## Background
Wind turbine towers are bolted together at ring flanges, and the studs need regular tension checks. Today a technician carries an ultrasonic tester round each flange. Our small robotics firm will build a six-legged robot that clings by vacuum to the inside wall above the flange and tests the studs. It is made to order for inspection contractors, about 10 a year.

## Goals
- Move sideways round the flange, stud to stud: M64 studs at about 150 mm pitch, upright, centres 75 to 100 mm from the wall.
- Press a 14 mm probe on the stud's end with 5 to 15 N, with couplant, on ends up to 3° out of square.
- Lower and raise the probe through at least 70 mm with all feet planted.
- Show the operator on the ground all six feet.

## Constraints
- Carries the contractor's tester: 156 x 176 x 53 mm, 1.4 kg, screen visible.
- Hangs on a 10 mm rope from above. The site's winch can hold a set pull of up to 250 N. The attachment must take five times the robot's weight.
- Supply through a thin tether of up to 25 m: 48 V, 336 W.
- If the supply fails, the feet keep their hold for at least an hour. Drives can be stopped from the ground and at the robot.
- At most 30 kg, 750 mm long without rope gear, and 0.9 m wide over the legs.
- Smooth painted steel wall, curved to a diameter of 4 m or more; condensation, dust and spilt couplant, but no rain.
- A damaged leg is changed on site with hand tools.
- A premium product: reliability comes before price, but one-off costs must suit the volume.
- We have a general prototype workshop, and regular suppliers for machining, sheet metal, castings, mouldings, printing, gears, springs, coatings and circuit boards.

# The design

## What holds the weight
I estimate 24 kg, but work the loads at 260 N (26.5 kg), because my tally of the pieces runs above the estimate.

If the legs carry everything, each of six feet takes 43 N. A foot stands 145 mm to the side of its swing axis, so that joint needs 43 N x 0.145 m = 6.3 N m. The servo I want gives 1.8 N m continuously and 9.2 N m at stall. Servos 3.5 times as strong, if their mass grows alike, turn 3.1 kg of leg servos into 10.7 kg and the robot into about 32 kg. That breaks the limit.

So the winch keeps 190 to 230 N on the rope, and the legs place and steady the body. With one foot lifted and the rope at its lowest, 70 N / 5 x 0.145 m = 2.0 N m if the feet push straight up. Side forces between the feet should lower that to about 1.6 N m, an estimate still to be tested. The servos bear a slack rope for seconds only. Their currents show it, and then no foot is lifted.

## Lowering the probe in a straight line
Fixed hips could lower the body by swinging the legs, but then three joints a leg must draw a straight line together, on a 145 mm lever. I put each hip on a carriage instead. Its pinion has a 20 mm pitch radius, so the same encoder step moves the body a seventh as far, and the other leg joints stand still. The price is six more servos and two rails.

Three carriages share a rail and a rack on each side. A screw or belt for each carriage would need three lanes. The 40-tooth, module 1 pinion gives 1.8 / 0.020 = 90 N continuously, against 14 N a leg. Carriages at 162 mm pitch travel 84 mm each way. In the working stance the end ones are spread by 40 mm, which leaves 44 mm each way.

## Legs within 0.9 m
The thigh is 115 mm from lift to knee, and the shin 170 mm from knee to ankle. The feet are drawn in to 310 mm from the middle, which shortens the swing lever and keeps the robot under 0.8 m wide. The body steps 30 mm at a time on a flat wall, five rounds to a stud.

In this crouch the probe is 97 mm from the wall. For a stud at 75 mm from a flat wall the knee bends to 129°, and to 133° at the end of a step, of the 140° it has. Four landing wheels meet the wall when the probe is 52 mm from it.

All 24 drives are one type of servo, so there is one spare. Forks and shins sit on horn and idler, 48.5 mm apart inside over 48 mm of servo. A shim fills the idler's side, and bushes centre the arms.

## A foot that does not peel
A 64 mm seal at 70 kPa holds 3217 mm² x 0.07 = 225 N, and a foot counts as fast from 55 kPa, 177 N. I estimate 12 N of pull and 18 N of shear with the rope taut. At a friction of 0.5 that needs at most 12 + 18 / 0.5 = 48 N. With the rope slack on six feet it is 58 + 45 / 0.5 = 148 N. On a wet wall, at a friction of 0.2, these become 102 N and 283 N, so a slack rope lets the feet slide, and the second line named at the end must catch the robot then too.

A ball joint behind the cup is simpler, but side load then levers the cup off the wall. I sink the ball inside the cup, 20 mm from the wall, and let a rubber-faced disc bear on the wall so that the bellows carries no side load. The air passes through the ball stud. Each thigh has its own pump, valve and check valve, so one leak costs one foot.

## Finding the stud's face
The probe sits in a shoe with a ball seat, on a sprung sleeve at the lower end. The shoe tilts 4° and lies flat on the stud. The spring's rate is 0.34 N/mm, which gives 6 N at rest, 9 N at half of the 20 mm travel and 13 N at its end. A Hall sensor stops the body at half travel. Couplant is pumped through the shoe to the probe's face.

The tester is strapped to the back, screen outward. Two depth cameras look back from a 486 mm boom, about 790 mm from the wall in the crouch. Both rows of cups then fit in about 50°. Cameras on the frame's back would need about twice that angle. The boom is set by hand and clamped with two bolts, as its angle seldom changes.

## Making ten a year
No moulding or casting tool pays at this volume.
- The frame is sawn 6063 slotted profile between 5 mm laser-cut 6061 end plates. Slots take nuts anywhere, and dowels set the side beams.
- Forks, carriage plates and foot blocks are milled 6061. Shins are bent 5052, with the knee holes drilled after bending so that they line up.
- Housings, cradles and mounts are PA12 printed from powder, which allows bosses and clips in one piece.
- Ankle caps and sockets are turned from 6061; their hard anodising isn't in the model yet. Racks and pinions are stainless, for the damp.

## Rope, supply and cables
The rope eye goes through the top plate and a 25 mm box section, 160 mm long. At five times the weight, 1300 N x 160 / 4 over 1210 mm³ beside the bolt hole is at most 43 MPa, against a yield of about 170 MPa. The eye is rated at 4 kN.

At 7 A, 25 m of 0.75 mm² pair loses 8 V, so the converter still sees 40 V, and it works from 36 V. It floats a battery that gives the peaks: six legs at 7.5 A fuses make 45 A. The stop button, or cutting the tether's supply, drops the drives and leaves the pumps running.

One cable runs to each carriage through a chain whose links bend to R18; the loops are R40 and R53 at mid travel. A board on the carriage splits it.

## Building and mending it
The tray of electronics goes on the bottom plate first, then side beams with rails and racks, the back frame, scanner, probe and top plate. Carriages and legs follow, then chains, covers, boom and tester. A leg slides out from between its two cheeks after eight M2.5 screws and three plugs.

## Check against the brief
- Stud to stud: to be tested, in five rounds on a flat wall and about eight in a 4 m tower.
- Stud distance: met by calculation. Feet are lifted in the crouch, and the body then moves in to the stud. In a 4 m tower the wall is 24 mm nearer at the feet, and the knees reach their 140° with the stud about 71 mm from the wall, if the feet are centred (to within 6 mm for a stud at 75 mm). With the probe 15 mm farther from the wall that would be 86 mm, and nearer studs would need the feet set wider, at more swing torque, which has no margin. For studs beyond 97 mm the body moves out of the crouch by up to 3 mm.
- Probe force: met by calculation, 7 to 14 N, as the 0.12 kg of sleeve, shoe and probe adds 1.2 N to the spring. The body stops at 10.6 N. Out-of-square ends: to be tested, as 4° less half a degree of sleeve play leaves only half a degree for the body's own lean.
- Probe stroke: met, 88 mm less 10 mm of spring travel, so 78 mm.
- View of the feet: the four end feet show past their thighs, to be tested with the legs moving. The middle pair's 44 mm thighs hide most of the 70 mm cups from the boom, so these feet have a small camera each. It stands on the belly cover and looks out under the thigh, so that no lead has to pass the hip. The cup's near edge is at least 197 mm from the lens, and up to 80 mm to the side of its axis. That is 22° of the 30° that the lens sees on its narrow side: met by calculation.
- Tester: size and mass met, drawn at 156 x 176 x 53 mm and 1.4 kg. Its screen isn't clear yet: the supply lead crosses the upper right corner and must be led round it.
- Rope attachment: eye and box section met. The top plate, estimated at 76 MPa by its screws, is to be tested. The rope grab's rating has to be asked of its maker. The eye is no mount for transport.
- Tether: met on voltage drop. Mean power is to be tested.
- Hold without supply: pumps, computer and tester draw about 3 A from 8 Ah, so about two hours. Met by calculation. The joints have no brakes, so the body may sag, as the rope's set pull is 30 to 70 N short of the weight. How far, and what that asks of the cups, has to be worked out before release.
- Stops: met. The robot's own has a 30 mm mushroom head, as a gloved hand in a hurry can miss a small panel button.
- Mass: met at 24 kg, and still at 26.5 kg; to be weighed. Length: met, 680 mm with the boom level and about 735 mm with it raised to its 40° stop. A stop at 45° would lift the top of its head, 496 mm out and 80 mm up, by another 496 x 0.064 - 80 x 0.059 = 27 mm, to about 760 mm. Width: met, under 0.8 m.
- Damp and dust: to be tested, as no joint has a boot or outer seal. The leg and carriage boards lie open and need a protective coating, which the model doesn't show.
- Leg change: met.
- Cost: not costed.

Three more weak spots remain. Swing torque at the low end of the rope's pull has no margin. At the end of a step the lever is 160 mm, so unless side forces prove to help, the winch must keep at least 205 N: 55 N / 5 x 0.160 m = 1.76 N m. If the rope goes slack while a foot is off the wall, I estimate that the worst of the other five needs 93 + 65 / 0.5 = 223 N, all that a cup holds at 70 kPa. The robot can then drop by the rope's slack. A second line with a load arrester, on its own anchor and eye, must catch it, and the catching force has to be worked out. At the end of a 30 mm step the crouch uses 17° of the ankle's 20° on a flat wall. In a 4 m tower, where the wall turns by 9° at the feet, it would need about 22°, so the controller must keep steps there under 20 mm. Eight rounds to a stud still take 19.8°, so the cap's throat must be opened for more tilt.

The second line, with its arrester, anchor and eye, isn't in the model that follows, and it holds up the release.

design.py (build123d, millimetres) builds the pieces and their assembly, and ends with product, the parts list, where each made piece names the folder of its shop programs. Its other words: bodies: what moves as one, the first standing still; joins: how the copies of a body hold; joints: a tree, each at 0 in the pose drawn; stops: copies that meet at the end of a range; couples: gears, screws, belts and cables; springs: their two ends; cables: drawn only; order: each copy with the way it comes from, and how far; show: about six seconds of the product at work; stands: false if it is held, hung or bolted down; mounted: what a wall, door or bench holds; slings: cloth or cord fast to two bodies; yearly: how many are made in a year; spec: the ratings, loads, sizes and flows of such a product; drives: what moves each axis; tools: tool points with their payload; balances: it walks, flies, swims or balances. Part 1 of 4:

FILE: design.py
"""Six-legged vacuum crawler with an ultrasonic bolt tester, as it clings to a tower wall: z along the body, +y toward the wall."""
import math
from collections import defaultdict

from build123d import *


# ---------------------------------------------------------------- sizes
# Stock and holes
SHEET, BEND_R, BOARD, SPACER, SPACER_D = 2, 2, 1.6, 3.5, (3.2, 5.5)
CLEAR = {2.5: 2.9, 3: 3.4, 4: 4.5, 5: 5.5, 8: 9}
PITCH = {2.5: 0.45, 3: 0.5, 4: 0.7, 5: 0.8, 8: 1.25}
CLINCH_HOLE, PILOT, LEAD_IN = 4.2, 2.3, 0.3
ANGLE_WALL, BOOM_WALL = 3, 5
LIGHT_ANGLE, HEAVY_ANGLE = (40, 20, ANGLE_WALL), (50, 30, BOOM_WALL)
WASHERS = {3: (3.2, 7, 0.5), 8: (8.4, 24, 2)}
LOCK_WASHER = (4.4, 7.6, 2)  # a wedge-locking pair for M4, under the screws of the tether's socket bracket
INSERT, INSERT_HOLE = (4, 6), 8  # heat-set M3: across and long; the depth of its hole
CELL, CORE, CORE_TAP = 20, 4.2, 16  # 20-series profile, slot 6
SLOT = [(3.1, 10), (3.1, 8.2), (5.5, 8.2), (5.5, 6.6), (2.9, 4)]  # half a slot, from the middle of its cell
SLOT_LIP = 1.8

# Frame, from the middle of its back
MID_HEIGHT = 352.5
HALF_W, HALF_L, DEPTH, END_PLATE = 100, 285, 195, 5
RAIL_X = HALF_W - CELL / 2
BACK_Y, MID_Y, BEAM_Y = 10, 90, 155
CROSS_Z, MID_CROSS_Z = HALF_L - CELL / 2, 6
CHAIN_LANE = (HALF_W + 1, 35, 59)  # the loops of the end chains pass the end plates here
END_OUTLINE = [(HALF_W + SHEET, 0), (112, CHAIN_LANE[1]), CHAIN_LANE[:2], CHAIN_LANE[::2], (120, CHAIN_LANE[2]), (120, 78), (HALF_W, DEPTH)]
END_SCREWS_Y, END_NUTS_X = (MID_Y, 125, 185), 60
END_DOWEL, END_DOWEL_Y = (4, 12), 145  # in a free core of each side beam
HANDLE_PITCH, HANDLE_FOOT, END_HANDLE_Y = 120, 7, 105
ROPE_EYE_Y, SCANNER_WINDOW = 60, (60, 36, 80)
ROPE_BRIDGE, ROPE_SHANK = (25, 3, 160), 45  # box section, wall and length: a pull of 1.26 kN, 5 g, stresses it to 37 MPa and the top plate to 76 MPa
BOTTOM_WINDOW = (132, 140, 46, 8)
STRIP_W, STRIP_SCREWS_Z, STRIP_HOLES_Z = 58, (-210, -120, 120, 210), [30 * k for k in range(-8, 9) if k]
STRIP_WINDOWS_Z, STRIP_WINDOW = (-224, -162, -100, -42, 100, 162, 224), (28, 14, 50)
UPPER_COVER_Z, LOWER_COVER_Z, BELLY_HALF_L = (-8, HALF_L + END_PLATE), (-232, -10), 200
UPPER_SCREWS_Z, UPPER_CROSS_X, LOWER_SCREWS_Z, BELLY_SCREWS_Z = (MID_CROSS_Z, 120), 75, (-30, -113, -182), (-180, 0, 180)
COVER_WINDOW_AT, COVER_WINDOW, HOOD_SLOT_AT = (6, 47), (70, 38), (0, 112)
BUTTONS = [(70, 95), (66, 62)]  # power, M12, and stop, M16
INLET_AT, INLET_BRACKET, INLET_SCREW_X = (-16, 26, 47), (32, 24, 44), 9  # the tether's socket, behind the window
WHEEL_D, WHEEL_W, WHEEL_Y, WHEEL_Z, WHEEL_BRACKET_L, WHEEL_SCREW_Z, TYRE_CORD = 60, 8, 222, 250, 30, 8, 4

# Bus servo, about its output axis
SERVO_HEAD, SERVO_TAIL, SERVO_W, SERVO_T = 13.75, 44.75, 33.5, 44
HORN_D, HORN_FACE, HORN_CIRCLE, HORN_PILOT, HORN_RECESS = 26, 24, 22, 8, 1.5  # M2.5 on a 22 circle
SERVO_SIDE_X, SERVO_SIDE_Z, SERVO_SOCKET_X = (-12.75, -36.75), 12, -26.5
SERVO_CORNERS = [(x, y) for x in (10.5, -41.5) for y in (-13.5, 13.5)]
# All 24 drives are one type, XH540-V270: N m rated (a fifth of stall), N m at stall, degrees a second unloaded
SERVO_RATING = (1.8, 9.2, 200)
# On an upright wall the rope, kept taut from above, carries 190 to 230 N of the robot's 260, and the robot steps crouched, with its feet drawn in.
# The most that is asked of one leg, with the load shared among equally stiff feet:
#                            swing  lift  knee, N m   pull  shear, N   share of the guide block's static rating
#   rope taut, five feet      1.6   0.9   0.6          12    18        0.09
#   rope taut, six feet       0.7   0.8   0.6           8    12        0.05
#   rope slack, six feet      5.5   5.9   3.7          58    45        0.38
# The servos bear a slack rope for seconds only: their currents show it, and no foot is lifted then.

# Carriage: X of its plate runs toward the wall, Y along the body
LEG_PITCH = 162
RAIL_Y, GUIDE_H, GUIDE_HOLES, RAIL_PITCH = 165, 14, 28, 40  # wide miniature guide MGW12H: 103 N m of roll, 57 of pitch and of yaw
RAIL_W, RAIL_H, RAIL_SINK, BLOCK_W, BLOCK_L, BLOCK_BODY, BLOCK_GAP = 24, 8.5, 4.5, 40, 60.4, 45.6, 3.4
RAIL_SCREWS_Z, BLOCK_TAP = [(k + 0.5) * RAIL_PITCH for k in range(-7, 7)], 3.6
MODULE, TEETH, BACKLASH = 1, 40, 0.1
RACK_L, RACK_W, RACK_H, RACK_PITCH_Y, RACK_SCREW_Y, RACK_SINK = 568, 10, 15, 117, 125, 3.2
RACK_GAPS, RACK_SCREWS_Z = 179, (-270, -135, 0, 135, 270)
PINION_HUB_D, PINION_HUB, PINION_W, PINION_SINK, PINION_BORE, PINION_SPIGOT, SPIGOT_D = 27, 5.2, 9, 7.2, 5, 1.2, HORN_PILOT - 0.04
PLATE_X, PLATE_T, PLATE_Y, PLATE_HALF, PLATE_R = HALF_W + GUIDE_H, 6, (58, 185), 36, 4
DRIVE_Y, DRIVE_Z = RACK_PITCH_Y - MODULE * TEETH / 2, (SERVO_TAIL - SERVO_HEAD) / 2
DRIVE_POCKET, DRIVE_HOLE, BLOCK_SINK = 3, 29, 3
PLATE_WINDOWS = [((133, 0), (24, 34, 3)), ((70, 12), (14, 30, 3))]
BUFFER_Y, BUFFER = 68, 3
TRAVEL = LEG_PITCH - 2 * (PLATE_HALF + BUFFER)
# A turn of the pinion is 126 mm of the 168 of travel. A Hall sensor lies over a magnet in the last 54 mm, and so tells the two turns apart
# without a move; the middle carriage's magnet has its other pole out
HALL, HALL_HOLES, HALL_Z, MAGNET, MAGNET_AT = (34, 10, 3), (-26, -17), -12, (60, 5, 5), 60
HOUSING_Y, HOUSING_WALL = (57, 116.5), 2.4
HOUSING_TOP = PLATE_T - DRIVE_POCKET + SERVO_T + HOUSING_WALL
CARRIAGE_BOARD_Y, CARRIAGE_BOARD, CARRIAGE_BOARD_HOLE = 70, (26, 64), 28.5  # on the housing's outer face
CHEEK_L, CHEEK_FOOT_HOLE = 40, 13
CHAIN_H, CHAIN_W, CHAIN_LINK, CHAIN_TAB, CHAIN_GAP = 12, 18, 13, 2.5, 0.8
# The links bend to R18. The loops are wide only at mid travel: the carriage's end swivels, and they close to R21 as it runs toward them.
CHAIN_END, END_CHAIN, MID_CHAIN = (48, -22), (-50, 40, 40), (-25, 88, 53)  # start, end of the straight run, loop radius
END_CHAIN_Y, MID_CHAIN_Y = HOUSING_Y[0] - CHAIN_GAP, 37
CHAIN_SCREW, CHAIN_SLOT = 6, 28  # back from the first link
CABLE_SLOT = (14, 28)  # passes a five-pole VH plug

# Leg
SWING_X, HIP_Y, SWING_REACH, LIFT_REACH, THIGH = 165, 146, 29, 41, 115
LIFT_X = SWING_X + SWING_REACH + LIFT_REACH
THIGH_RAISE, KNEE_BEND = 4, 87
FORK_W, FORK_WALL, FORK_FILLET, FORK_LEAD, HORN_HOLE = 34, 3, 2, 0.8, 2.7  # the horn's holes: M2.5, ISO 273 fine
# Forks and shins go over horn and idler with room to spare. A bush centres each arm, and a shim, picked from 0.2 to 0.8, fills the idler's side
SHIM, SHIM_D, PILOT_BUSH = 0.5, 28, (5, HORN_PILOT - 0.04, FORK_WALL + HORN_RECESS)
FORK_GAP = 2 * HORN_FACE + SHIM
FORK_BOLTS, FORK_DOWEL, SWING_WEB, LIFT_WEB = 11, (3, 8), 6, 4
THIGH_PLATE_X, DECK = (-21, THIGH + 10), SERVO_W / 2 + SHEET
THIGH_SCREWS_X = (-SERVO_SIDE_X[0], -SERVO_SIDE_X[1], THIGH + SERVO_SIDE_X[1], THIGH + SERVO_SIDE_X[0])
THIGH_SOCKETS_X = (-SERVO_SOCKET_X, THIGH + SERVO_SOCKET_X)
LEG_BOARD_X, LEG_BOARD_W, LEG_BOARD_SCREW_X = (-22, 23), 44, -17.5
LAMPS = [(-8, y) for y in (-11, 0, 11)]
CRADLE_X, CRADLE_T = (30, 107), 3
PUMP_X, PUMP_SCREW, VALVE_AT, VALVE_SIZE, VALVE_SCREW, VALVE_PORT_H = 55, 9, (67, -22), (16, 12, 22), 4.5, 16
INLINE_X, INLINE_D, TEE_X, TEE_D, TEE_H = 90, 8, 34, 5, 10
INLINE_H, FILTER_Y, FILTER_H = 19, 14, 5  # the check valve's tube passes over the shin's edge, and the filter's under its web
SHIN_TOP, SHIN_L, SHIN_INNER, SHIN_OUTER, SHIN_TAPER = 16, 124, 15, 32, 6  # from the knee and its line to the ankle
FOOT_BLOCK, FOOT_SCREW_X, FOOT_SCREW_UP, FOOT_TAP, SPRING_SEAT = (26, FORK_GAP - 0.1, 18), 8, 8, 10, (23.5, 1.5)
FOOT_RELIEF = 2  # the threads start so deep in the block, which gives its screws 4 mm to stretch over

# Ankle, from the middle of its ball toward the wall. The ball is sunk in the cup, so that a side load has little lever to peel it
BALL_D, BALL_FLAT, BALL_PLAY, NECK_D, AIRWAY, ANKLE_TILT = 16, 7.5, 0.05, 6, 3, 20
STUD_SHOULDER, COLLAR_D, COLLAR_L, STUD_THREAD_L, STUD_KEY = 46, 10, 4, 9, (4, 4)
ANKLE = SHIN_L + STUD_SHOULDER
CAP_D, CAP_TOP, CAP_RECESS, CAP_FLANGE, CAP_FLATS, CAP_BARB, CAP_THREAD, CAP_L = 26, 20, 3, 34, 30, (31, 5), 20, 10
SEAL, SEAL_SEAT = (15.5, 1.5), (18.5, 2)  # greased with silicone, and squeezed 15 % round the ball's equator
CUP_D, CUP_SEAL_D, CUP_LIP, CUP_RING, CUP_NECK = 70, 64, 20, 7, (-14, -9)  # the pump's 70 kPa hold 225 N on this seal; a foot counts as fast from 55 kPa, 177 N
SUPPORT_D, SUPPORT_T, SOCKET_KEY, PAD_GAP = 50, 3, 6, 1  # the vacuum draws the pad on to the wall, and the bellows carries no side load
SUPPORT_FACE = CUP_LIP - PAD_GAP - SHEET
ANKLE_SPRING = (23, 1.8, STUD_SHOULDER + SPRING_SEAT[1] - CAP_TOP + CAP_RECESS)  # outside, wire, fitted length

# Boom and head
BOOM_L, BOOM_HEEL, BOOM_PIVOT, BOOM_CLAMP, BOOM_RANGE, BOOM_FOOT_SCREW = 486, 10, 20, 18, (-10, 40), 18
BOOM_CHEEK_L, BOOM_SET_BACK, BOOM_SLOT = 30, 3, 5.3
HEAD_L, HEAD_RISE, CAMERA, CAMERA_HOLES, MOUNT_T, MOUNT_SCREW, CAMERA_X = 135, 13, (90, 25, 25), 45, 3, 15, 28
BOOM_TIE = 350
BOOM_RELIEF = 4  # the thread starts so deep in the tip, which gives the head bar's screw 5.8 mm to stretch over

# Payload on the back, and the lower end
TESTER, TESTER_Z, TESTER_CAP, TESTER_R, SCREEN = (156, 166, 53), -105, 5, 12, (102, 80)
STRAPS_Z, STRAP_W, STRAP_T, STRAP_SLOT_X = (-44, -172), 25, 1.5, 73
LEDGE_L, LEDGE_SCREWS_X, LEDGE_SCREW = 110, (-20, 20), 11
LEDGE_Z = TESTER_Z - TESTER[1] / 2 - TESTER_CAP
HOOD_W, HOOD_WALL, HOOD_EARS = 50, 2.5, [(x, z) for x in (-30, 30) for z in (88, 104)]
HOOD = [(72, 0), (128, 0), (128, 74), (98, 74), (72, 28)]  # along the body, out from the cover
# Two cameras on the belly cover look out under the middle thighs, which hide their feet from the boom
FOOT_CAMERA_X, FOOT_CAMERA_UP, FOOT_CAMERA_L, FOOT_CAMERA_FEET = 60, 20, 46, [(11.5, -15), (11.5, 15)]
TETHER_EYE, TETHER_PLATE, TETHER_SCREWS_Z = (-46, 128), (16, 88), (94, 162)
CARABINER_R, CARABINER_STRAIGHT, CARABINER_ROD, CARABINER_TURN = 24, 48, 10, -70
SCANNER_AT, SCANNER_TILT, SCANNER_HOLES, SCANNER_EARS = (74, -5), 50, 40, [(x, y) for x in (-38, 38) for y in (72, 96)]

# Probe, from the underside of the bottom plate. With the wheels on the wall it reaches a stud 52 from it
PROBE_Y, PROBE_GUIDE, PROBE_SCREWS, PROBE_POCKET = 200, (42, 31), 15, (28, 6)
PROBE_PRESS, PROBE_TRAVEL, PROBE_HALL_Z = 10, 20, 47  # a Hall sensor reads the travel, and the body stops at half of it
SLEEVE_D, SLEEVE_HEAD, SLEEVE_BORE, RING_MAGNET = 20, 44, 10, (15.1, 25, 3)
SHOE_Z, SHOE_BALL, SHOE_FLAT, SHOE_TILT, SHOE_D, SHOE_L, SHOE_PLAY = -35, 30, 11, 4, 26, 18, 0.1  # the middle of its ball; the rest from there
PROBE_D, PROBE_SEAT, POOL, POOL_HOLE, PORT_Z = 14, 23, (20, 0.3), (1.5, 8.6), -13.5  # couplant sweeps the pool under the probe's face, from the nipple to a vent
KEEPER_Z, KEEPER_BORE, KEEPER_SCREW_R = -5, 28.6, 18
PROBE_SPRING = (26, 1.2, PROBE_TRAVEL + END_PLATE + PROBE_POCKET[1])

# Tray: place, size and ears of each unit, on the back (1) or the belly (-1)
TRAY_Y, TRAY_Z, TRAY_SCREWS_Z, EAR = MID_Y - CELL / 2, (-268, 250), (-200, -70, 70, 200), 7
TRAY_UNITS = {
    "Computer": (1, (0, -115), (110, 110, 45), (-40, 40)),
    "Contactor": (-1, (0, 68), (56, 34, 40), (0,)),
    "Network switch": (1, (0, 195), (100, 70, 25), (0,)),
    "Couplant pump": (1, (32, -240), (50, 50, 58), (0,)),
    "Converter": (-1, (0, 165), (96, 150, 42), (-55, 55)),
    "Battery": (-1, (0, -25), (84, 140, 66), (-25, 45)),
    "Couplant tank": (-1, (0, -165), (70, 70, 50), (-20,)),
}
TRAY_WINDOW, TRAY_WINDOWS = (20, 50), [(-33, -235), (-66, 145), (66, 145)]
TRAY_CUTOUTS = [((0, -120), (56, 96)), ((0, 165), (70, 120)), ((0, -46), (56, 36))]
POWER_BOARD, POWER_BOARD_Z, STANDOFF = (140, 110), 42, 6
POWER_BOARD_HOLES = [(x, y) for x in (-65, 65) for y in (-50, 50)] + [(0, -50), (10, 50), (-32, 0), (32, 0)]

# Sockets on the boards, each in its board's own frame
LEG_SOCKETS = {"bus": (1, -18), "pump": (18.5, 18), "valve": (18.5, -18), "sensor": (12.5, 0)}
CARRIAGE_SOCKETS = {"leg": (-8, -17.5), "thigh": (0, -17.5), "swing": (8, -17.5), "in": (4.5, 0), "drive": (-6, 0)}  # the last two underneath
POWER_SOCKETS = {"contactor": (-22, 46.2), "battery": (27.5, 46.2), "coil": (-46, 48), "switch": (51, 48), "stop": (45, 34), "tether": (-50, 38),
                 "computer": (-24, -48), "tester": (-11, -48), "couplant": (11, -48), "serial": (0, -36), "probe": (-40, -48)}
LEG_SOCKET_X, LEG_SOCKET_PITCH = 62, 28
# Mega-Fit sockets: the battery's poles are the two rows, and the contactor's the left and the right half
POWER_CONTACTS, CONTACT_PITCH, POWER_PLUG_H = {"battery": 6, "contactor": 8}, 5.7, 26
PEG_D, PEG_OUT, PEG_UP = 3, 5.2, 3  # two pegs hold each socket: beyond its outer contacts, and off its middle

PX, PY, PZ, NX, NY, NZ = (1, 0, 0), (0, 1, 0), (0, 0, 1), (-1, 0, 0), (0, -1, 0), (0, 0, -1)
BASE, TOP = (Align.CENTER, Align.CENTER, Align.MIN), (Align.CENTER, Align.CENTER, Align.MAX)


# ---------------------------------------------------------------- features that many pieces share
def sin(degrees):
    return math.sin(math.radians(degrees))


def cos(degrees):
    return math.cos(math.radians(degrees))


def plane(origin, z=PZ, x=None):
    return Plane(origin, x_dir=x, z_dir=z)


def at(origin, z=PZ, x=None):
    return Location(plane(origin, z, x))


def square(x, y):
    return [(i * x, j * y) for i in (-1, 1) for j in (-1, 1)]


HORN_SCREWS = square(HORN_CIRCLE / 2 * cos(45), HORN_CIRCLE / 2 * sin(45))


def holes(face, points, d, depth):
    """Holes sunk into a face."""
    with Locations(face), Locations(*points):
        Cylinder(d / 2, depth, align=TOP, mode=Mode.SUBTRACT)


def posts(face, points, d, height):
    with Locations(face), Locations(*points):
        Cylinder(d / 2, height, align=BASE)


def blocks(points, x, y, z, mode=Mode.ADD):
    with Locations(*points):
        Box(x, y, z, align=BASE, mode=mode)


def circles(points, d):
    """Holes in a sketch."""
    with Locations(*points):
        Circle(d / 2, mode=Mode.SUBTRACT)


def windows(points, x, y, r):
    with Locations(*points):
        RectangleRounded(x, y, r, mode=Mode.SUBTRACT)


def outline(points, radius=0, on=Plane.XY):
    with BuildSketch(on) as s:
        Polygon(*points, align=None)
        if radius:
            fillet(s.vertices(), radius)
    return s.sketch


def rounded(x, y, r, on=Plane.XY):
    with BuildSketch(on) as s:
        RectangleRounded(x, y, r)
    return s.sketch


def turned(points):
    """A solid of revolution about Z, from (radius, z) corners."""
    with BuildPart() as p:
        revolve(outline(points, on=Plane.XZ), Axis.Z)
    return p.part


def cut_from_sheet(sketch, thickness=SHEET):
    with BuildPart() as p:
        extrude(sketch, thickness)
    return p.part


def folded(side, start, end, width, flanges):
    """A bent piece: the web lies on XY from X = start to end; flanges with the outline side stand at both edges, or only at Y = 0."""
    left = -width / 2 if flanges == 2 else 0
    with BuildPart() as p:
        with BuildSketch(Plane.YZ.offset(start)):
            with Locations((left, 0)):
                RectangleRounded(width if flanges == 2 else 2 * width, 100, BEND_R + SHEET, align=Align.MIN)
            with Locations((left + SHEET, SHEET)):
                RectangleRounded((width if flanges == 2 else 2 * width) - 2 * SHEET, 100, BEND_R, align=Align.MIN, mode=Mode.SUBTRACT)
            with Locations((left, 0)):
                Rectangle(width, BEND_R + SHEET, align=Align.MIN, mode=Mode.INTERSECT)
        extrude(amount=end - start)
        for y in (left, left + width - SHEET)[:flanges]:
            extrude(Plane.XZ.offset(-y) * side, SHEET, dir=PY)
    return p.part


# ---------------------------------------------------------------- standard parts
CAP_HEADS = {2.5: (4.5, 2.5, 2), 3: (5.5, 3, 2.5), 4: (7, 4, 3), 5: (8.5, 5, 4)}
BUTTON_HEADS = {2.5: (4.7, 1.4, 1.5), 3: (5.7, 1.65, 2), 4: (7.6, 2.2, 2.5), 5: (9.5, 2.75, 3)}
LOCK_NUTS = {2.5: (5, 2, 0.75), 3: (5.5, 2.4, 1.6), 4: (7, 3.2, 1.8), 5: (8, 4.7, 1.5), 8: (13, 6.8, 2.4)}


def make_screw(kind, d, length):
    """Socket screws: "cap" ISO 4762, "button" ISO 7380, "flanged" ISO 7380-2, "sunk" ISO 10642, "set" ISO 4026."""
    tip = [(0, -length), (0.38 * d, -length), (d / 2, -length + 0.12 * d)]
    if kind == "cap":
        head, top, key = CAP_HEADS[d]
        shape = [(d / 2, 0), (head / 2, 0), (head / 2, 0.9 * top), (0.455 * head, top)]
    elif kind == "button":
        head, top, key = BUTTON_HEADS[d]
        shape = [(d / 2, 0), (head / 2, 0), (head / 2, 0.15 * top), (0.455 * head, 0.4 * top), (0.21 * head, top)]
    elif kind == "flanged":
        head, top, key = BUTTON_HEADS[d]
        shape = [(d / 2, 0), (0.62 * head, 0), (0.62 * head, 0.3 * top), (0.45 * head, 0.35 * top), (0.21 * head, top)]
    else:
        top, key = 0, 0.6 * d if kind == "sunk" else d / 2
        shape = [(d / 2, -0.62 * d), (1.12 * d, 0)] if kind == "sunk" else [(d / 2, 0)]
    with BuildPart() as p:
        add(turned(tip + shape + [(0, top)]))
        with BuildSketch(Plane.XY.offset(top)):
            RegularPolygon(key / 2, 6, major_radius=False)
        extrude(amount=-0.55 * top if top else -0.45 * d, mode=Mode.SUBTRACT)
    return p.part


def make_tapping_screw(length):
    with BuildPart() as p:
        add(turned([(0, -length), (0.3, -length), (1.45, 2.3 - length), (1.45, 0), (2.75, 0), (2.75, 1.4), (1.8, 2.4), (0, 2.4)]))
        blocks([(0, 0, 1.1)], 2.8, 0.6, 2, Mode.SUBTRACT)
        blocks([(0, 0, 1.1)], 0.6, 2.8, 2, Mode.SUBTRACT)
    return p.part


def make_lock_nut(d):
    flats, height, collar = LOCK_NUTS[d]
    with BuildPart() as p:
        with BuildSketch():
            RegularPolygon(flats / 2, 6, major_radius=False)
        extrude(amount=height)
        with Locations((0, 0, height)):
            Cone(0.47 * flats, 0.4 * flats, collar, align=BASE)
        Hole(d / 2)
    return p.part


def make_clinch_nut():
    return turned([(1.5, -0.9), (CLINCH_HOLE / 2, -0.9), (CLINCH_HOLE / 2, 0), (3.15, 0), (3.15, 1.5), (1.5, 1.5)])


def make_clinch_standoff():  # its toothed head, pressed flush into the sheet, is drawn plain
    return make_ring(3, CLINCH_HOLE, SHEET + STANDOFF)


def make_slot_nut(d, length=10, spots=(0,)):
    """Slides along X in a slot whose face is z = 0."""
    half = [(2.9, -0.6), (2.9, -SLOT_LIP), (5, -SLOT_LIP), (5, -3.3), (3.3, -5)]
    with BuildPart() as p:
        extrude(outline(half + [(-u, v) for u, v in half[::-1]], on=Plane.YZ), length / 2, both=True)
        holes(Plane.XY, [(x, 0) for x in spots], d, 5)
    return p.part


def make_ring(bore, outside, height):
    return turned([(bore / 2, 0), (outside / 2, 0), (outside / 2, height), (bore / 2, height)])


def make_insert():
    outside, length = INSERT
    return turned([(1.5, -length), (outside / 2, -length), (outside / 2, 0), (1.5, 0)])


def make_dowel(d, length):
    return turned([(0, 0), (0.4 * d, 0), (d / 2, 0.1 * d), (d / 2, length - 0.1 * d), (0.4 * d, length), (0, length)])


def make_o_ring(bore, cord):
    with BuildPart() as p:
        Torus((bore + cord) / 2, cord / 2)
    return p.part


def make_buffer():
    return turned([(0, 0), (3, 0), (2.5, -BUFFER), (0, -BUFFER)])


def make_e_clip():
    with BuildPart() as p:
        Cylinder(11.5, 1.3, align=BASE)
        Hole(6)
        blocks([(8, 0, 0)], 16, 10.2, 1.3, Mode.SUBTRACT)
    return p.part


def make_lamp():
    with BuildPart() as p:
        Cylinder(2.9, 1, align=BASE)
        Cylinder(2.5, 6.1, align=BASE)
        with Locations((0, 0, 6.1)):
            Sphere(2.5)
        blocks([(x, 0, -4) for x in (-1.27, 1.27)], 0.5, 0.5, 4)
    return p.part


def eye_height(d):
    return 2.4 * d


def make_eye_bolt(d, length):
    """The ring lies in XZ."""
    with BuildPart() as p:
        Cylinder(d / 2, length, align=TOP)
        Cone(1.2 * d, 0.9 * d, 0.8 * d, align=BASE)
        with Locations((0, 0, eye_height(d))):
            Torus(1.75 * d, d / 2, rotation=(90, 0, 0))
    return p.part


def make_corner_cube():
    """Screws go in from -X and -Z, and out through the opposite walls."""
    with BuildPart() as p:
        Box(CELL, CELL, CELL)
        chamfer(p.edges(), 0.6)
        for way in (NX, NZ, NY):
            holes(plane(Vector(way) * CELL / 2, way), [(0, 0)], 12, CELL - 2)
        for way in (PX, PZ):
            holes(plane(Vector(way) * CELL / 2, way), [(0, 0)], CLEAR[5], 2)
    return p.part


def make_handle():
    """A bridge handle along X, standing on XY."""
    end, height, width = HANDLE_PITCH / 2 + 10, 37, 25
    with BuildPart() as p:
        with BuildSketch(Plane.XZ) as side:
            Polygon((-end, 0), (end, 0), (end - 5, height), (5 - end, height), align=None)
            fillet(side.vertices().group_by(Axis.Y)[-1], 16)
            windows([(0, 6)], HANDLE_PITCH - 24, 40, 11)
        extrude(amount=width / 2, both=True)
        fillet([e for f in p.faces().filter_by(Axis.Y) for e in f.edges() if e.center().Z > 1], 3)
        spots = [(x, 0) for x in (-HANDLE_PITCH / 2, HANDLE_PITCH / 2)]
        holes(Plane.XY.offset(height), spots, 10.5, height - HANDLE_FOOT)
        holes(Plane.XY.offset(height), spots, CLEAR[5], height)
    return p.part


# ---------------------------------------------------------------- frame
def cell_centres(cells):
    return [(0, (k - (cells - 1) / 2) * CELL) for k in range(cells)]


def profile_loops(cells):
    """Outline and hollows of a slotted profile that is so many cells long in Y."""
    slot, corner = SLOT + [(-u, v) for u, v in SLOT[::-1]], [(-9.2, 10), (-10, 9.2)]
    centres = [y for _, y in cell_centres(cells)]
    half = [(v, y - u) for y in centres for u, v in slot] + [(v, centres[-1] - u) for u, v in corner]
    half += [(u, centres[-1] + v) for u, v in slot + corner]
    hollow = [(2.9, 6), (5.9, 3), (8.2, 3), (8.2, -3), (5.9, -3), (2.9, -6)]
    hollow += [(-x, -y) for x, y in hollow]
    return half + [(-x, -y) for x, y in half], [[(x, y + c + CELL / 2) for x, y in hollow] for c in centres[:-1]]


def profile(length, cells=1, tapped=(), ends=(1, -1)):
    """Along Z about its middle; tapped: the cores that take an M5 at the ends named."""
    rim, hollows = profile_loops(cells)
    with BuildPart() as p:
        with BuildSketch():
            Polygon(*rim, align=None)
            for hollow in hollows:
                Polygon(*hollow, align=None, mode=Mode.SUBTRACT)
            circles(cell_centres(cells), CORE)
        extrude(amount=length / 2, both=True)
        for way in ends if tapped else ():
            holes(plane((0, 0, way * length / 2), (0, 0, way), (way, 0, 0)), tapped, 5, CORE_TAP)
    return p.part


BACK_RAIL_L, CROSS_L = 2 * (HALF_L - CELL), 2 * (HALF_W - CELL)
BEAM_CORES = [(0, y - BEAM_Y) for y in (END_HANDLE_Y + HANDLE_PITCH / 2, *END_SCREWS_Y[1:])]


def make_back_rail():
    with BuildPart() as p:
        add(profile(BACK_RAIL_L, tapped=[(0, 0)]))
        holes(plane((CELL / 2, 0, MID_CROSS_Z), PX), [(0, 0)], CLEAR[5], CELL)
    return p.part


def make_mid_rail():
    return profile(2 * HALF_L, tapped=[(0, 0)])


def make_cross_member():
    return profile(CROSS_L, tapped=[(0, 0)])


def make_side_beam():
    return profile(2 * HALF_L, 4, BEAM_CORES)


END_SCREWS = [(s * RAIL_X, y) for s in (-1, 1) for y in END_SCREWS_Y]
END_NUT_SCREWS = [(s * END_NUTS_X, BACK_Y) for s in (-1, 1)]
END_HANDLE_BOLTS = [(x, END_HANDLE_Y + y) for x, y in square(RAIL_X, HANDLE_PITCH / 2)]
END_DOWELS = [(s * RAIL_X, END_DOWEL_Y) for s in (-1, 1)]


def end_plate_sketch():
    with BuildSketch() as s:
        add(outline(END_OUTLINE + [(-x, y) for x, y in END_OUTLINE[::-1]], 3))
        circles(END_SCREWS + END_NUT_SCREWS + END_HANDLE_BOLTS, CLEAR[5])
    return s.sketch


def make_top_plate(drilled=True):
    with BuildSketch() as s:
        add(end_plate_sketch())
        circles([(0, ROPE_EYE_Y)], CLEAR[8])
        windows([(x, 135) for x in (-36, 36)], 56, 76, 8)
        if drilled:
            circles(END_DOWELS, END_DOWEL[0])
    return cut_from_sheet(s.sketch, END_PLATE)


def make_rope_bridge():
    """Along X under the top plate: it takes the rope eye's pull out to the rails."""
    side, wall, length = ROPE_BRIDGE
    with BuildPart() as p:
        with BuildSketch(Plane.YZ):
            Rectangle(side, side)
            Rectangle(side - 2 * wall, side - 2 * wall, mode=Mode.SUBTRACT)
        extrude(amount=length / 2, both=True)
        Hole(CLEAR[8] / 2)
    return p.part


PROBE_BOLTS = [(x, PROBE_Y + y) for x, y in square(PROBE_SCREWS, PROBE_SCREWS)]


def make_bottom_plate(drilled=True):
    width, near, far = SCANNER_WINDOW
    with BuildSketch() as s:
        add(end_plate_sketch())
        with Locations((0, PROBE_Y)):
            RectangleRounded(PROBE_GUIDE[0] + 4, PROBE_GUIDE[0] + 4, 7)
        circles([(0, BACK_Y)], CLEAR[5])
        circles(SCANNER_EARS, 5)
        circles([(0, PROBE_Y)], PROBE_POCKET[0])
        windows([(0, BOTTOM_WINDOW[0])], *BOTTOM_WINDOW[1:])
        windows([(0, (near + far) / 2)], width, far - near, 3)
        if drilled:
            circles(END_DOWELS, END_DOWEL[0])
            circles(PROBE_BOLTS, 4)
    return cut_from_sheet(s.sketch, END_PLATE)


def chain_anchors(back):
    """Spots on the side strip, so far behind the first link of each chain."""
    end_y, mid_y = END_CHAIN_Y - CHAIN_W / 2, MID_CHAIN_Y - CHAIN_W / 2
    end_z = LEG_PITCH + END_CHAIN[0] - back
    return [(end_y, end_z), (mid_y, back - MID_CHAIN[0]), (end_y, -end_z)]


def make_side_strip():
    with BuildSketch() as s:
        with Locations((STRIP_W / 2, 0)):
            RectangleRounded(STRIP_W, 2 * HALF_L - 1, 2)
        windows([(STRIP_WINDOW[0], z) for z in STRIP_WINDOWS_Z], *STRIP_WINDOW[1:], 2)
        windows(chain_anchors(CHAIN_SLOT), *CABLE_SLOT, 4)
        circles(chain_anchors(CHAIN_SCREW), CLINCH_HOLE)
        circles([(BACK_Y, z) for z in STRIP_HOLES_Z], CLEAR[4])
        circles([(BACK_Y, z) for z in (-MID_CROSS_Z, MID_CROSS_Z)], CLEAR[5])
        circles([(BACK_Y, z) for z in (-CROSS_Z, CROSS_Z)], 12)
    return cut_from_sheet(s.sketch)


def make_grommet(wide, long):
    with BuildPart() as p:
        extrude(rounded(wide, long, 4), SHEET)
        for z in (-1, SHEET):
            extrude(rounded(wide + 1.8, long + 1.8, 4.9, Plane.XY.offset(z)), 1)
        extrude(rounded(wide - 2, long - 2, 3, Plane.XY.offset(-1)), SHEET + 2, mode=Mode.SUBTRACT)
    return p.part


UPPER_SCREWS = [(s * RAIL_X, z) for s in (-1, 1) for z in UPPER_SCREWS_Z]
UPPER_CROSS_SCREWS, UPPER_END_SCREWS = ([(s * UPPER_CROSS_X, z) for s in (-1, 1)] for z in (MID_CROSS_Z, CROSS_Z))
BOOM_FOOT_SCREWS = [(s * (CELL / 2 + BOOM_FOOT_SCREW), MID_CROSS_Z) for s in (-1, 1)]
LOWER_SCREWS = [(s * RAIL_X, z) for s in (-1, 1) for z in LOWER_SCREWS_Z]
BELLY_SCREWS = [(s * RAIL_X, z) for s in (-1, 1) for z in BELLY_SCREWS_Z]
TRAY_SCREWS = [(s * RAIL_X, z) for s in (-1, 1) for z in TRAY_SCREWS_Z]
TETHER_SCREWS = [(TETHER_EYE[0], z) for z in TETHER_SCREWS_Z]
LEDGE_SCREWS = [(x, LEDGE_Z - LEDGE_SCREW) for x in LEDGE_SCREWS_X]
POWER_BOARD_SCREWS = [(x, POWER_BOARD_Z + z) for x, z in POWER_BOARD_HOLES]


def panel(low, high):
    return outline([(-HALF_W, low), (HALF_W, low), (HALF_W, high), (-HALF_W, high)], 3)


def make_upper_cover():
    """Notched round the boom's cheeks, so that it comes off without them."""
    (low, high), side, notch = UPPER_COVER_Z, CELL / 2 + HEAVY_ANGLE[1] + 1, MID_CROSS_Z + BOOM_CHEEK_L / 2 + 1
    with BuildSketch() as s:
        add(outline([(-HALF_W, low), (-side, low), (-side, notch), (side, notch), (side, low), (HALF_W, low), (HALF_W, high), (-HALF_W, high)], 3))
        windows([COVER_WINDOW_AT], *COVER_WINDOW, 4)
        windows([HOOD_SLOT_AT], *CABLE_SLOT[::-1], 4)
        circles(UPPER_SCREWS + UPPER_CROSS_SCREWS + UPPER_END_SCREWS, CLEAR[4])
        circles([TETHER_EYE] + [(s * HANDLE_PITCH / 2, CROSS_Z) for s in (-1, 1)], CLEAR[5])
        circles(HOOD_EARS + TETHER_SCREWS, CLEAR[3])
        circles(BUTTONS[:1], 12.4)
        circles(BUTTONS[1:], 16.4)
    return cut_from_sheet(s.sketch)


def make_lower_cover():
    low, high = LOWER_COVER_Z
    with BuildSketch() as s:
        add(outline([(-HALF_W, low), (-20, low), (-20, low + 16), (HALF_W, low + 16), (HALF_W, high), (-HALF_W, high)], 3))
        windows([(s * (STRAP_SLOT_X + 1.5), z) for s in (-1, 1) for z in STRAPS_Z], 4, STRAP_W + 3, 1.5)
        windows([(0, TESTER_Z)], 110, 80, 8)
        circles(LOWER_SCREWS, CLEAR[4])
        circles(LEDGE_SCREWS, CLEAR[3])
    return cut_from_sheet(s.sketch)


def make_belly_cover():
    with BuildSketch() as s:
        add(panel(-BELLY_HALF_L, BELLY_HALF_L))
        circles(BELLY_SCREWS, CLEAR[4])
        circles([(s * (FOOT_CAMERA_X + x), z) for s in (-1, 1) for x, z in FOOT_CAMERA_FEET], CLEAR[3])
        windows([(0, 0)], *CABLE_SLOT, 4)
        with Locations((0, 140)), GridLocations(14, 0, 9, 1):
            SlotOverall(80, 6, rotation=90, mode=Mode.SUBTRACT)
    return cut_from_sheet(s.sketch)


def unit_ears(name):
    _, _, (width, _, _), ears = TRAY_UNITS[name]
    return [(s * (width / 2 + EAR), z) for s in (-1, 1) for z in ears]


def tray_spots(name):
    x, z = TRAY_UNITS[name][1]
    return [(x + u, z + v) for u, v in unit_ears(name)]


def make_tray():
    with BuildSketch() as s:
        add(panel(*TRAY_Z))
        circles(TRAY_SCREWS, CLEAR[4])
        circles(POWER_BOARD_SCREWS + [spot for name in TRAY_UNITS for spot in tray_spots(name)], CLINCH_HOLE)
        windows(TRAY_WINDOWS, *TRAY_WINDOW, 4)
        for spot, size in TRAY_CUTOUTS:
            windows([spot], *size, 8)
    return cut_from_sheet(s.sketch)


def angle_bar(length, size=LIGHT_ANGLE):
    """Stock angle along Z: the long leg on +X, the short one on +Y."""
    long, short, wall = size
    corners = [(0, 0), (long, 0), (long, wall), (wall, wall), (wall, short), (0, short)]
    with BuildPart() as p:
        extrude(outline(corners), length / 2, both=True)
    return p.part


LONG_LEG, SHORT_LEG = plane((0, 0, 0), NY, PX), plane((ANGLE_WALL, 0, 0), PX, PY)
WHEEL_AXLE, WHEEL_FOOT_HOLES = [(WHEEL_Y - DEPTH, 0)], [(CELL / 2, z) for z in (-WHEEL_SCREW_Z, WHEEL_SCREW_Z)]


def make_wheel_bracket():
    with BuildPart() as p:
        add(angle_bar(WHEEL_BRACKET_L))
        holes(LONG_LEG, WHEEL_AXLE, CLEAR[4], ANGLE_WALL)
        holes(SHORT_LEG, WHEEL_FOOT_HOLES, CLEAR[4], ANGLE_WALL)
    return p.part


BUSH_D, BUSH_FLANGE, WHEEL_PLAY = 7, (11, 1.5), 0.6


def make_wheel():
    rim = (WHEEL_D - TYRE_CORD) / 2
    with BuildPart() as p:
        with BuildSketch():
            Circle(rim + 0.5)
            Circle(rim - 4.5, mode=Mode.SUBTRACT)
            with PolarLocations(12, 6):
                Rectangle(24, 3)
            Circle(7.5)
            circles([(0, 0)], BUSH_D + WHEEL_PLAY)
        extrude(amount=WHEEL_W)
        with Locations((0, 0, WHEEL_W / 2)):
            Torus(rim + 0.3, TYRE_CORD / 2, mode=Mode.SUBTRACT)  # stretches the tyre
    return p.part


BUSH_L = WHEEL_W + WHEEL_PLAY + BUSH_FLANGE[1]


def make_wheel_bush():
    flange, thick = BUSH_FLANGE
    return turned([(CLEAR[4] / 2, 0), (BUSH_D / 2 - LEAD_IN, 0), (BUSH_D / 2, LEAD_IN), (BUSH_D / 2, BUSH_L - thick), (flange / 2, BUSH_L - thick), (flange / 2, BUSH_L), (CLEAR[4] / 2, BUSH_L)])


def make_spacer():
    return make_ring(*SPACER_D, SPACER)


# ---------------------------------------------------------------- carriage drive
def make_guide_rail():
    """Along X, standing on XY."""
    spots, top = [(x, 0) for x in RAIL_SCREWS_Z], Plane.XY.offset(RAIL_H)
    with BuildPart() as p:
        Box(RACK_L, RAIL_W, RAIL_H, align=BASE)
        blocks([(0, s * RAIL_W / 2, 5) for s in (-1, 1)], RACK_L, 2, 2, Mode.SUBTRACT)
        holes(top, spots, 8, RAIL_SINK)
        holes(top, spots, CLEAR[4], RAIL_H)
    return p.part


def make_guide_block():
    play = 0.03
    with BuildPart() as p:
        blocks([(0, 0, BLOCK_GAP)], BLOCK_BODY, BLOCK_W, GUIDE_H - BLOCK_GAP)
        blocks([(0, 0, BLOCK_GAP)], BLOCK_L, BLOCK_W - 1, GUIDE_H - BLOCK_GAP - 0.5)
        blocks([(0, 0, 0)], BLOCK_L, RAIL_W + 2 * play, RAIL_H + play, Mode.SUBTRACT)
        blocks([(0, s * (RAIL_W / 2 + play), 5 + play) for s in (-1, 1)], BLOCK_L, 2, 2 - 2 * play)
        holes(Plane.XY.offset(GUIDE_H), square(GUIDE_HOLES / 2, GUIDE_HOLES / 2), 3, BLOCK_TAP)
    return p.part


def make_hall_sensor():
    """It lies on XY, and senses at the origin."""
    long, wide, high = HALL
    with BuildPart() as p:
        extrude(rounded(long, wide, 2, plane((4 - long / 2, 0, 0), PZ, PX)), high)
        holes(Plane.XY.offset(high), [(x, 0) for x in HALL_HOLES], 3.2, high)
    return p.part


def make_bar_magnet():
    with BuildPart() as p:
        Box(*MAGNET, align=BASE)
    return p.part


TOOTH_PITCH, PRESSURE_ANGLE = math.pi * MODULE, 20
RACK_HOLE_Z = RACK_PITCH_Y - RACK_SCREW_Y


def make_rack():
    """Along X, its pitch line on the axis and its teeth toward +Z; the face at Y = 0 lies on the beam."""
    def flank(z):
        return TOOTH_PITCH / 4 + BACKLASH / 2 + z * math.tan(math.radians(PRESSURE_ANGLE))

    top, root = 1.5 * MODULE, -1.25 * MODULE
    with BuildPart() as p:
        with BuildSketch(Plane.XZ):
            with Locations((0, MODULE - RACK_H / 2)):
                Rectangle(RACK_L, RACK_H)
            with GridLocations(TOOTH_PITCH, 0, RACK_GAPS, 1):
                Polygon((-flank(root), root), (flank(root), root), (flank(top), top), (-flank(top), top), align=None, mode=Mode.SUBTRACT)
        extrude(amount=RACK_W)
        spots = [(x, RACK_HOLE_Z) for x in RACK_SCREWS_Z]
        holes(Plane.XZ.offset(RACK_W), spots, 6, RACK_SINK)
        holes(Plane.XZ.offset(RACK_W), spots, CLEAR[3], RACK_W)
    return p.part


def gear_sketch():
    """Involute teeth, with a gap on +X."""
    pitch_r = MODULE * TEETH / 2
    base, root, tip = pitch_r * cos(PRESSURE_ANGLE), pitch_r - 1.25 * MODULE, pitch_r + MODULE

    def involute(r):
        pressure = math.acos(min(base / r, 1))
        return math.tan(pressure) - pressure

    def point(r, tooth, side):
        half = (TOOTH_PITCH - BACKLASH) / 4 / pitch_r + involute(pitch_r) - involute(r)
        turn = (tooth + 0.5) * 2 * math.pi / TEETH + side * half
        return r * math.cos(turn), r * math.sin(turn)

    with BuildSketch() as s:
        with BuildLine():
            for k in range(TEETH):
                for side in (-1, 1):
                    ThreePointArc(*(point(r, k, side) for r in (root, pitch_r, tip)))
                ThreePointArc(*(point(tip, k, side) for side in (-1, 0, 1)))
                Line(point(root, k, 1), point(root, k + 1, -1))
        make_face()
    return s.sketch


def make_pinion():
    top = PINION_HUB + PINION_W
    with BuildPart() as p:
        extrude(Plane.XY.offset(PINION_HUB) * gear_sketch(), PINION_W)
        Cylinder(PINION_HUB_D / 2, PINION_HUB, align=BASE)
        Cylinder(SPIGOT_D / 2, PINION_SPIGOT, align=TOP)
        chamfer(p.edges().group_by(Axis.Z)[0], LEAD_IN)
        Hole(PINION_BORE / 2)
        holes(Plane.XY.offset(top), HORN_SCREWS, 5, PINION_SINK)
        holes(Plane.XY.offset(top), HORN_SCREWS, CLEAR[2.5], top)
    return p.part


DRIVE_SCREWS = [(DRIVE_Y + y, DRIVE_Z + x) for x, y in SERVO_CORNERS]
BLOCK_SCREWS = [(RAIL_Y + x, y) for x, y in square(GUIDE_HOLES / 2, GUIDE_HOLES / 2)]
CHEEK_SCREWS = [(HIP_Y + x, y) for x, y in square(SERVO_SIDE_Z, SERVO_W / 2 + CHEEK_FOOT_HOLE)]
CARRIAGE_BOARD_SCREWS = [(CARRIAGE_BOARD_Y, y) for y in (-CARRIAGE_BOARD_HOLE, CARRIAGE_BOARD_HOLE)]
HALL_SCREWS = [(MID_Y + x, HALL_Z) for x in HALL_HOLES]
DRIVE_SEAT = (SERVO_W + 0.2, SERVO_HEAD + SERVO_TAIL + 0.2, 3)


def make_carriage_plate():
    face = Plane.XY.offset(PLATE_T)
    with BuildPart() as p:
        with BuildSketch():
            with Locations((sum(PLATE_Y) / 2, 0)):
                RectangleRounded(PLATE_Y[1] - PLATE_Y[0], 2 * PLATE_HALF, PLATE_R)
            for spot, size in PLATE_WINDOWS:
                windows([spot], *size)
            circles([(DRIVE_Y, DRIVE_Z)], DRIVE_HOLE)
            circles(DRIVE_SCREWS, CLEAR[2.5])
            circles(BLOCK_SCREWS, CLEAR[3])
            circles(CHEEK_SCREWS + HALL_SCREWS, 3)
        extrude(amount=PLATE_T)
        extrude(rounded(*DRIVE_SEAT, plane((DRIVE_Y, 0, PLATE_T), PZ, PX)), -DRIVE_POCKET, mode=Mode.SUBTRACT)
        chamfer(max(p.faces().sort_by(Axis.Z)[-1].inner_wires(), key=lambda wire: wire.length).edges(), LEAD_IN)
        holes(face, BLOCK_SCREWS, 6, BLOCK_SINK)
    return p.part


CHAIN_BOSS_Z = HALF_W + SHEET + CHAIN_END[0] - PLATE_X


def make_carriage_housing():
    near, far = HOUSING_Y
    rim, wall = PLATE_T + 0.3, HOUSING_WALL
    floor, back = plane(((near + far) / 2, 0, rim), PZ, PX), plane((near, 0, 0), NX, NY)
    bosses = [(y, CHAIN_BOSS_Z) for y in (-CHAIN_END[1], CHAIN_END[1])]
    with BuildPart() as p:
        extrude(rounded(far - near, 2 * PLATE_HALF, 3, floor), HOUSING_TOP - rim)
        chamfer(p.edges().group_by(Axis.Z)[-1], 1.2)
        extrude(rounded(far - near - 2 * wall, 2 * (PLATE_HALF - wall), 1, floor), HOUSING_TOP - wall - rim, mode=Mode.SUBTRACT)
        top = Plane.XY.offset(HOUSING_TOP)
        posts(back.offset(-11), bosses, 9, 10)
        posts(top.offset(-11), CARRIAGE_BOARD_SCREWS, 11, 10)
        holes(back, bosses, INSERT[0], INSERT_HOLE)
        holes(top, CARRIAGE_BOARD_SCREWS, INSERT[0], INSERT_HOLE)
        extrude(rounded(48, 20, 5, back.shift_origin((near, 0, 19.5))), -wall, mode=Mode.SUBTRACT)  # the chain's cable goes in
        extrude(rounded(19, 32, 3, top.shift_origin((CARRIAGE_BOARD_Y, 0, HOUSING_TOP))), -wall, mode=Mode.SUBTRACT)  # two plugs come up to the board
        holes(top, [(DRIVE_Y, DRIVE_Z)], HORN_D + 1, wall)
        holes(top, DRIVE_SCREWS, CLEAR[2.5], wall)
    return p.part


def make_chain_post():
    return make_ring(3.2, 11, END_CHAIN_Y - MID_CHAIN_Y)


def make_carriage_board():
    with BuildSketch() as s:
        RectangleRounded(*CARRIAGE_BOARD, 1)
        circles([(0, y) for _, y in CARRIAGE_BOARD_SCREWS], 3.2)
    return cut_from_sheet(s.sketch, BOARD)


def make_power_board():
    with BuildSketch() as s:
        RectangleRounded(*POWER_BOARD, 2)
        circles(POWER_BOARD_HOLES, 3.2)
        for socket, contacts in POWER_CONTACTS.items():
            (x, y), reach = POWER_SOCKETS[socket], (contacts / 2 - 1) * CONTACT_PITCH / 2 + PEG_OUT
            circles([(x + side * reach, y + PEG_UP) for side in (-1, 1)], PEG_D)
    return cut_from_sheet(s.sketch, BOARD)


def chain_path(start, straight, radius):
    """The middle line of a chain: X out from the side strip, Y toward its loop. It ends short of the screw in its last tab."""
    centre, end = Vector(CHAIN_H / 2 + radius, straight), Vector(CHAIN_END)
    reach = end - centre
    leave = centre + reach.normalized().rotate(Axis.Z, math.degrees(math.acos(radius / reach.length))) * radius
    with BuildLine() as path:
        Line((CHAIN_H / 2, start), (CHAIN_H / 2, straight))
        ThreePointArc((CHAIN_H / 2, straight), centre + (0, radius), leave)
        Line(leave, end + (leave - end).normalized() * CHAIN_SCREW)
    return path.wire()

def make_cable_chain(size, hand):
    """It lies on its side on XY; hand -1 loops toward -Y."""
    path = chain_path(*size)
    count = round(path.length / CHAIN_LINK)

    def spot(share):
        return at(path @ share, PZ, path % share)

    def band(width):
        with BuildSketch() as s:
            trace(path, width)
        return s.sketch

    with BuildPart() as p:
        extrude(band(CHAIN_H), CHAIN_W, dir=PZ)
        with Locations(spot(1)):
            blocks([(CHAIN_SCREW - 1, 0, 0)], 2 * CHAIN_SCREW + 2, CHAIN_H - 1, CHAIN_TAB)
        blocks([(CHAIN_TAB / 2, size[0] - CHAIN_SCREW + 1, 0)], CHAIN_TAB, 2 * CHAIN_SCREW + 2, CHAIN_W)
        extrude(Pos(0, 0, CHAIN_TAB) * band(CHAIN_H - 3), CHAIN_W - 2 * CHAIN_TAB, dir=PZ, mode=Mode.SUBTRACT)
        with Locations(*(spot((k + 0.5) / count) for k in range(count))):
            blocks([(0, 0, CHAIN_TAB + 0.5)], CHAIN_LINK / 2, CHAIN_H + 3, CHAIN_W - 2 * CHAIN_TAB - 1, Mode.SUBTRACT)
        with Locations(*(spot(k / count) for k in range(1, count))):
            blocks([(0, 0, CHAIN_W - 0.8)], 1, CHAIN_H + 3, 1, Mode.SUBTRACT)
        holes(Plane.XY.offset(CHAIN_TAB), [CHAIN_END], SPACER_D[1] + 0.2, CHAIN_TAB)
        holes(plane((CHAIN_TAB, size[0] - CHAIN_SCREW, CHAIN_W / 2), PX), [(0, 0)], CLEAR[3], CHAIN_TAB)
        if hand < 0:
            mirror(about=Plane.XZ, mode=Mode.REPLACE)
    return p.part


# ---------------------------------------------------------------- leg
SERVO_SIDE_HOLES = [(x, z) for x in SERVO_SIDE_X for z in (-SERVO_SIDE_Z, SERVO_SIDE_Z)]
HORN_HOLES = [(HORN_CIRCLE / 2 * cos(a), HORN_CIRCLE / 2 * sin(a)) for a in range(0, 360, 45)]
HORN_BACK, SERVO_TAP, HORN_TAP = 19.5, 6, 4.2


def make_servo_case():
    middle, length = (SERVO_HEAD - SERVO_TAIL) / 2, SERVO_HEAD + SERVO_TAIL
    with BuildPart() as p:
        extrude(rounded(length, SERVO_W, 3, plane((middle, 0, 0), PZ, PX)), SERVO_T / 2, both=True)
        for z in (-8, 7.6):  # seams of the three case sections
            with BuildSketch(plane((middle, 0, z), PZ, PX)):
                Rectangle(length + 1, SERVO_W + 1)
                RectangleRounded(length - 0.8, SERVO_W - 0.8, 2.6, mode=Mode.SUBTRACT)
            extrude(amount=0.4, mode=Mode.SUBTRACT)
        Hole(4.03)
        for way in (1, -1):
            face = plane((0, 0, way * SERVO_T / 2), (0, 0, way), PX)
            holes(face, [(0, 0)], HORN_D + 0.4, SERVO_T / 2 - HORN_BACK + 0.03)
            holes(face, SERVO_CORNERS, 2.5, SERVO_TAP)
            holes(plane((0, way * SERVO_W / 2, 0), (0, way, 0), PX), SERVO_SIDE_HOLES, 2.5, SERVO_TAP)
            blocks([(SERVO_SOCKET_X, way * SERVO_W / 2, -6)], 5, 10, 12, Mode.SUBTRACT)  # keyed four-pole bus socket
    return p.part


def make_servo_output():  # the idler, which turns freely, is drawn in one with the horn
    with BuildPart() as p:
        Cylinder(4, 2 * HORN_BACK)
        for way in (1, -1):
            face = plane((0, 0, way * HORN_FACE), (0, 0, way), PX)
            posts(face.offset(HORN_BACK - HORN_FACE), [(0, 0)], HORN_D, HORN_FACE - HORN_BACK)
            holes(face, HORN_HOLES, 2.5, HORN_TAP)
            holes(face, [(0, 0)], HORN_PILOT, HORN_RECESS)
    return p.part


CHEEK_HEEL = SWING_X - PLATE_X - PLATE_T
CHEEK_SIDE_HOLES = [(CHEEK_HEEL + x, z) for x, z in SERVO_SIDE_HOLES]
CHEEK_FOOT_HOLES = [(CHEEK_FOOT_HOLE, z) for z in (-SERVO_SIDE_Z, SERVO_SIDE_Z)]
CHEEK_PLUG_HOLE, CHEEK_PLUG_D = [(CHEEK_HEEL + SERVO_SOCKET_X, 0)], 13


def make_hip_cheek():
    with BuildPart() as p:
        add(angle_bar(CHEEK_L))
        holes(LONG_LEG, CHEEK_SIDE_HOLES, CLEAR[2.5], ANGLE_WALL)
        holes(LONG_LEG, CHEEK_PLUG_HOLE, CHEEK_PLUG_D, ANGLE_WALL)
        holes(SHORT_LEG, CHEEK_FOOT_HOLES, CLEAR[3], ANGLE_WALL)
    return p.part


BEND_TOP, SHIN_W, FORK_HALF = BEND_R + SHEET, FORK_GAP + 2 * SHEET, FORK_GAP / 2 + FORK_WALL
WEB_BOLTS = [(x, y - SHIM / 2) for x, y in square(FORK_BOLTS, FORK_BOLTS)]  # about the servo's middle; the shim lies on +Y
SWING_DOWELS, LIFT_DOWELS = [(0, s * FORK_BOLTS - SHIM / 2) for s in (-1, 1)], [(s * FORK_BOLTS, -SHIM / 2) for s in (-1, 1)]
DOWEL_SLIP = FORK_DOWEL[0] + 0.1


def flange_sketch(points, radius):
    """A flange's outline, from the bend round to the bend."""
    with BuildSketch() as s:
        Polygon(*points, align=None)
        fillet([v for v in s.vertices() if v.Y > BEND_TOP + 0.1], radius)
    return s.sketch


def fork(half, reach, radius, web, bolt, dowels, dowel):
    """Milled from the solid; the web lies on XY. The horn's screws clamp the arm, and bear in shear if it slips."""
    tip, gap = half[-1][1], FORK_GAP / 2
    with BuildPart() as p:
        with BuildSketch(Plane.XZ) as side:
            Polygon(*half, *((-x, z) for x, z in half[::-1]), align=None)
            fillet([v for v in side.vertices() if v.Y > 0], radius)
            circles([(0, reach)], HORN_PILOT)
            circles([(x, reach + z) for x, z in HORN_SCREWS], HORN_HOLE)
        extrude(amount=FORK_HALF, both=True)
        extrude(rounded(FORK_GAP, 2 * FORK_HALF + reach, FORK_FILLET, plane((0, 0, web + FORK_HALF + reach / 2), PX, PY)), FORK_W, both=True, mode=Mode.SUBTRACT)
        lead_in = [(-gap - FORK_LEAD, tip), (-gap, tip - FORK_LEAD), (gap, tip - FORK_LEAD), (gap + FORK_LEAD, tip)]
        extrude(outline(lead_in, on=Plane.YZ), FORK_W, both=True, mode=Mode.SUBTRACT)
        holes(Plane.XY.offset(web), WEB_BOLTS, bolt, web)
        holes(Plane.XY.offset(web), dowels, dowel, web)
    return p.part


def make_swing_fork():
    return fork([(FORK_W / 2, 0), (FORK_W / 2, 14), (11.5, SWING_REACH + 14)], SWING_REACH, 8, SWING_WEB, 4, SWING_DOWELS, FORK_DOWEL[0])


def make_lift_fork():
    return fork([(FORK_W / 2, 0), (FORK_W / 2, LIFT_REACH + 5), (11, LIFT_REACH + 15)], LIFT_REACH, 4, LIFT_WEB, CLEAR[4], LIFT_DOWELS, DOWEL_SLIP)


def make_horn_shim():
    with BuildSketch() as s:
        Circle(SHIM_D / 2)
        circles([(0, 0)], HORN_PILOT + 0.3)
        circles(HORN_SCREWS, CLEAR[2.5])
    return cut_from_sheet(s.sketch, SHIM)


def make_pilot_bush():
    bore, outside, length = PILOT_BUSH
    return turned([(bore / 2, 0), (outside / 2 - LEAD_IN, 0), (outside / 2, LEAD_IN), (outside / 2, length), (bore / 2, length)])


def both_sides(xs, y=SERVO_SIDE_Z):
    return [(x, s * y) for x in xs for s in (-1, 1)]


LEG_BOARD_SCREWS = both_sides((LEG_BOARD_SCREW_X,), 18) + both_sides(THIGH_SCREWS_X[:1])
PUMP_SCREWS = both_sides((PUMP_X,), PUMP_SCREW)


def make_thigh_plate():
    start, end = THIGH_PLATE_X
    with BuildSketch() as s:
        with Locations(((start + end) / 2, 0)):
            RectangleRounded(end - start, SERVO_T, 3)
        circles(both_sides(THIGH_SCREWS_X) + LEG_BOARD_SCREWS[:2], CLEAR[2.5])
        circles(PUMP_SCREWS, CLEAR[3])
        windows([(x, 0) for x in THIGH_SOCKETS_X], 7, 14, 2)
    return cut_from_sheet(s.sketch)


def make_thigh_core():
    """Fills the thigh between the servos' tails, where the pump's two screws pass through; it has a round boss on its side."""
    length = THIGH - 2 * SERVO_TAIL - 0.6
    with BuildPart() as p:
        with BuildSketch():
            RectangleRounded(length, SERVO_T, 2)
            windows([(0, 0)], length - 5, 10, 2)
        extrude(amount=SERVO_W / 2, both=True)
        posts(plane((0, SERVO_T / 2, 0), PY), [(0, 0)], 20, 9)
        fillet(p.edges().group_by(Axis.Y)[-1], 6)
        holes(Plane.XY.offset(SERVO_W / 2), [(x - THIGH / 2, y) for x, y in PUMP_SCREWS], CLEAR[3] + 0.3, SERVO_W)
    return p.part


VALVE_SCREWS = [(VALVE_AT[0] + s * VALVE_SCREW, VALVE_AT[1]) for s in (-1, 1)]
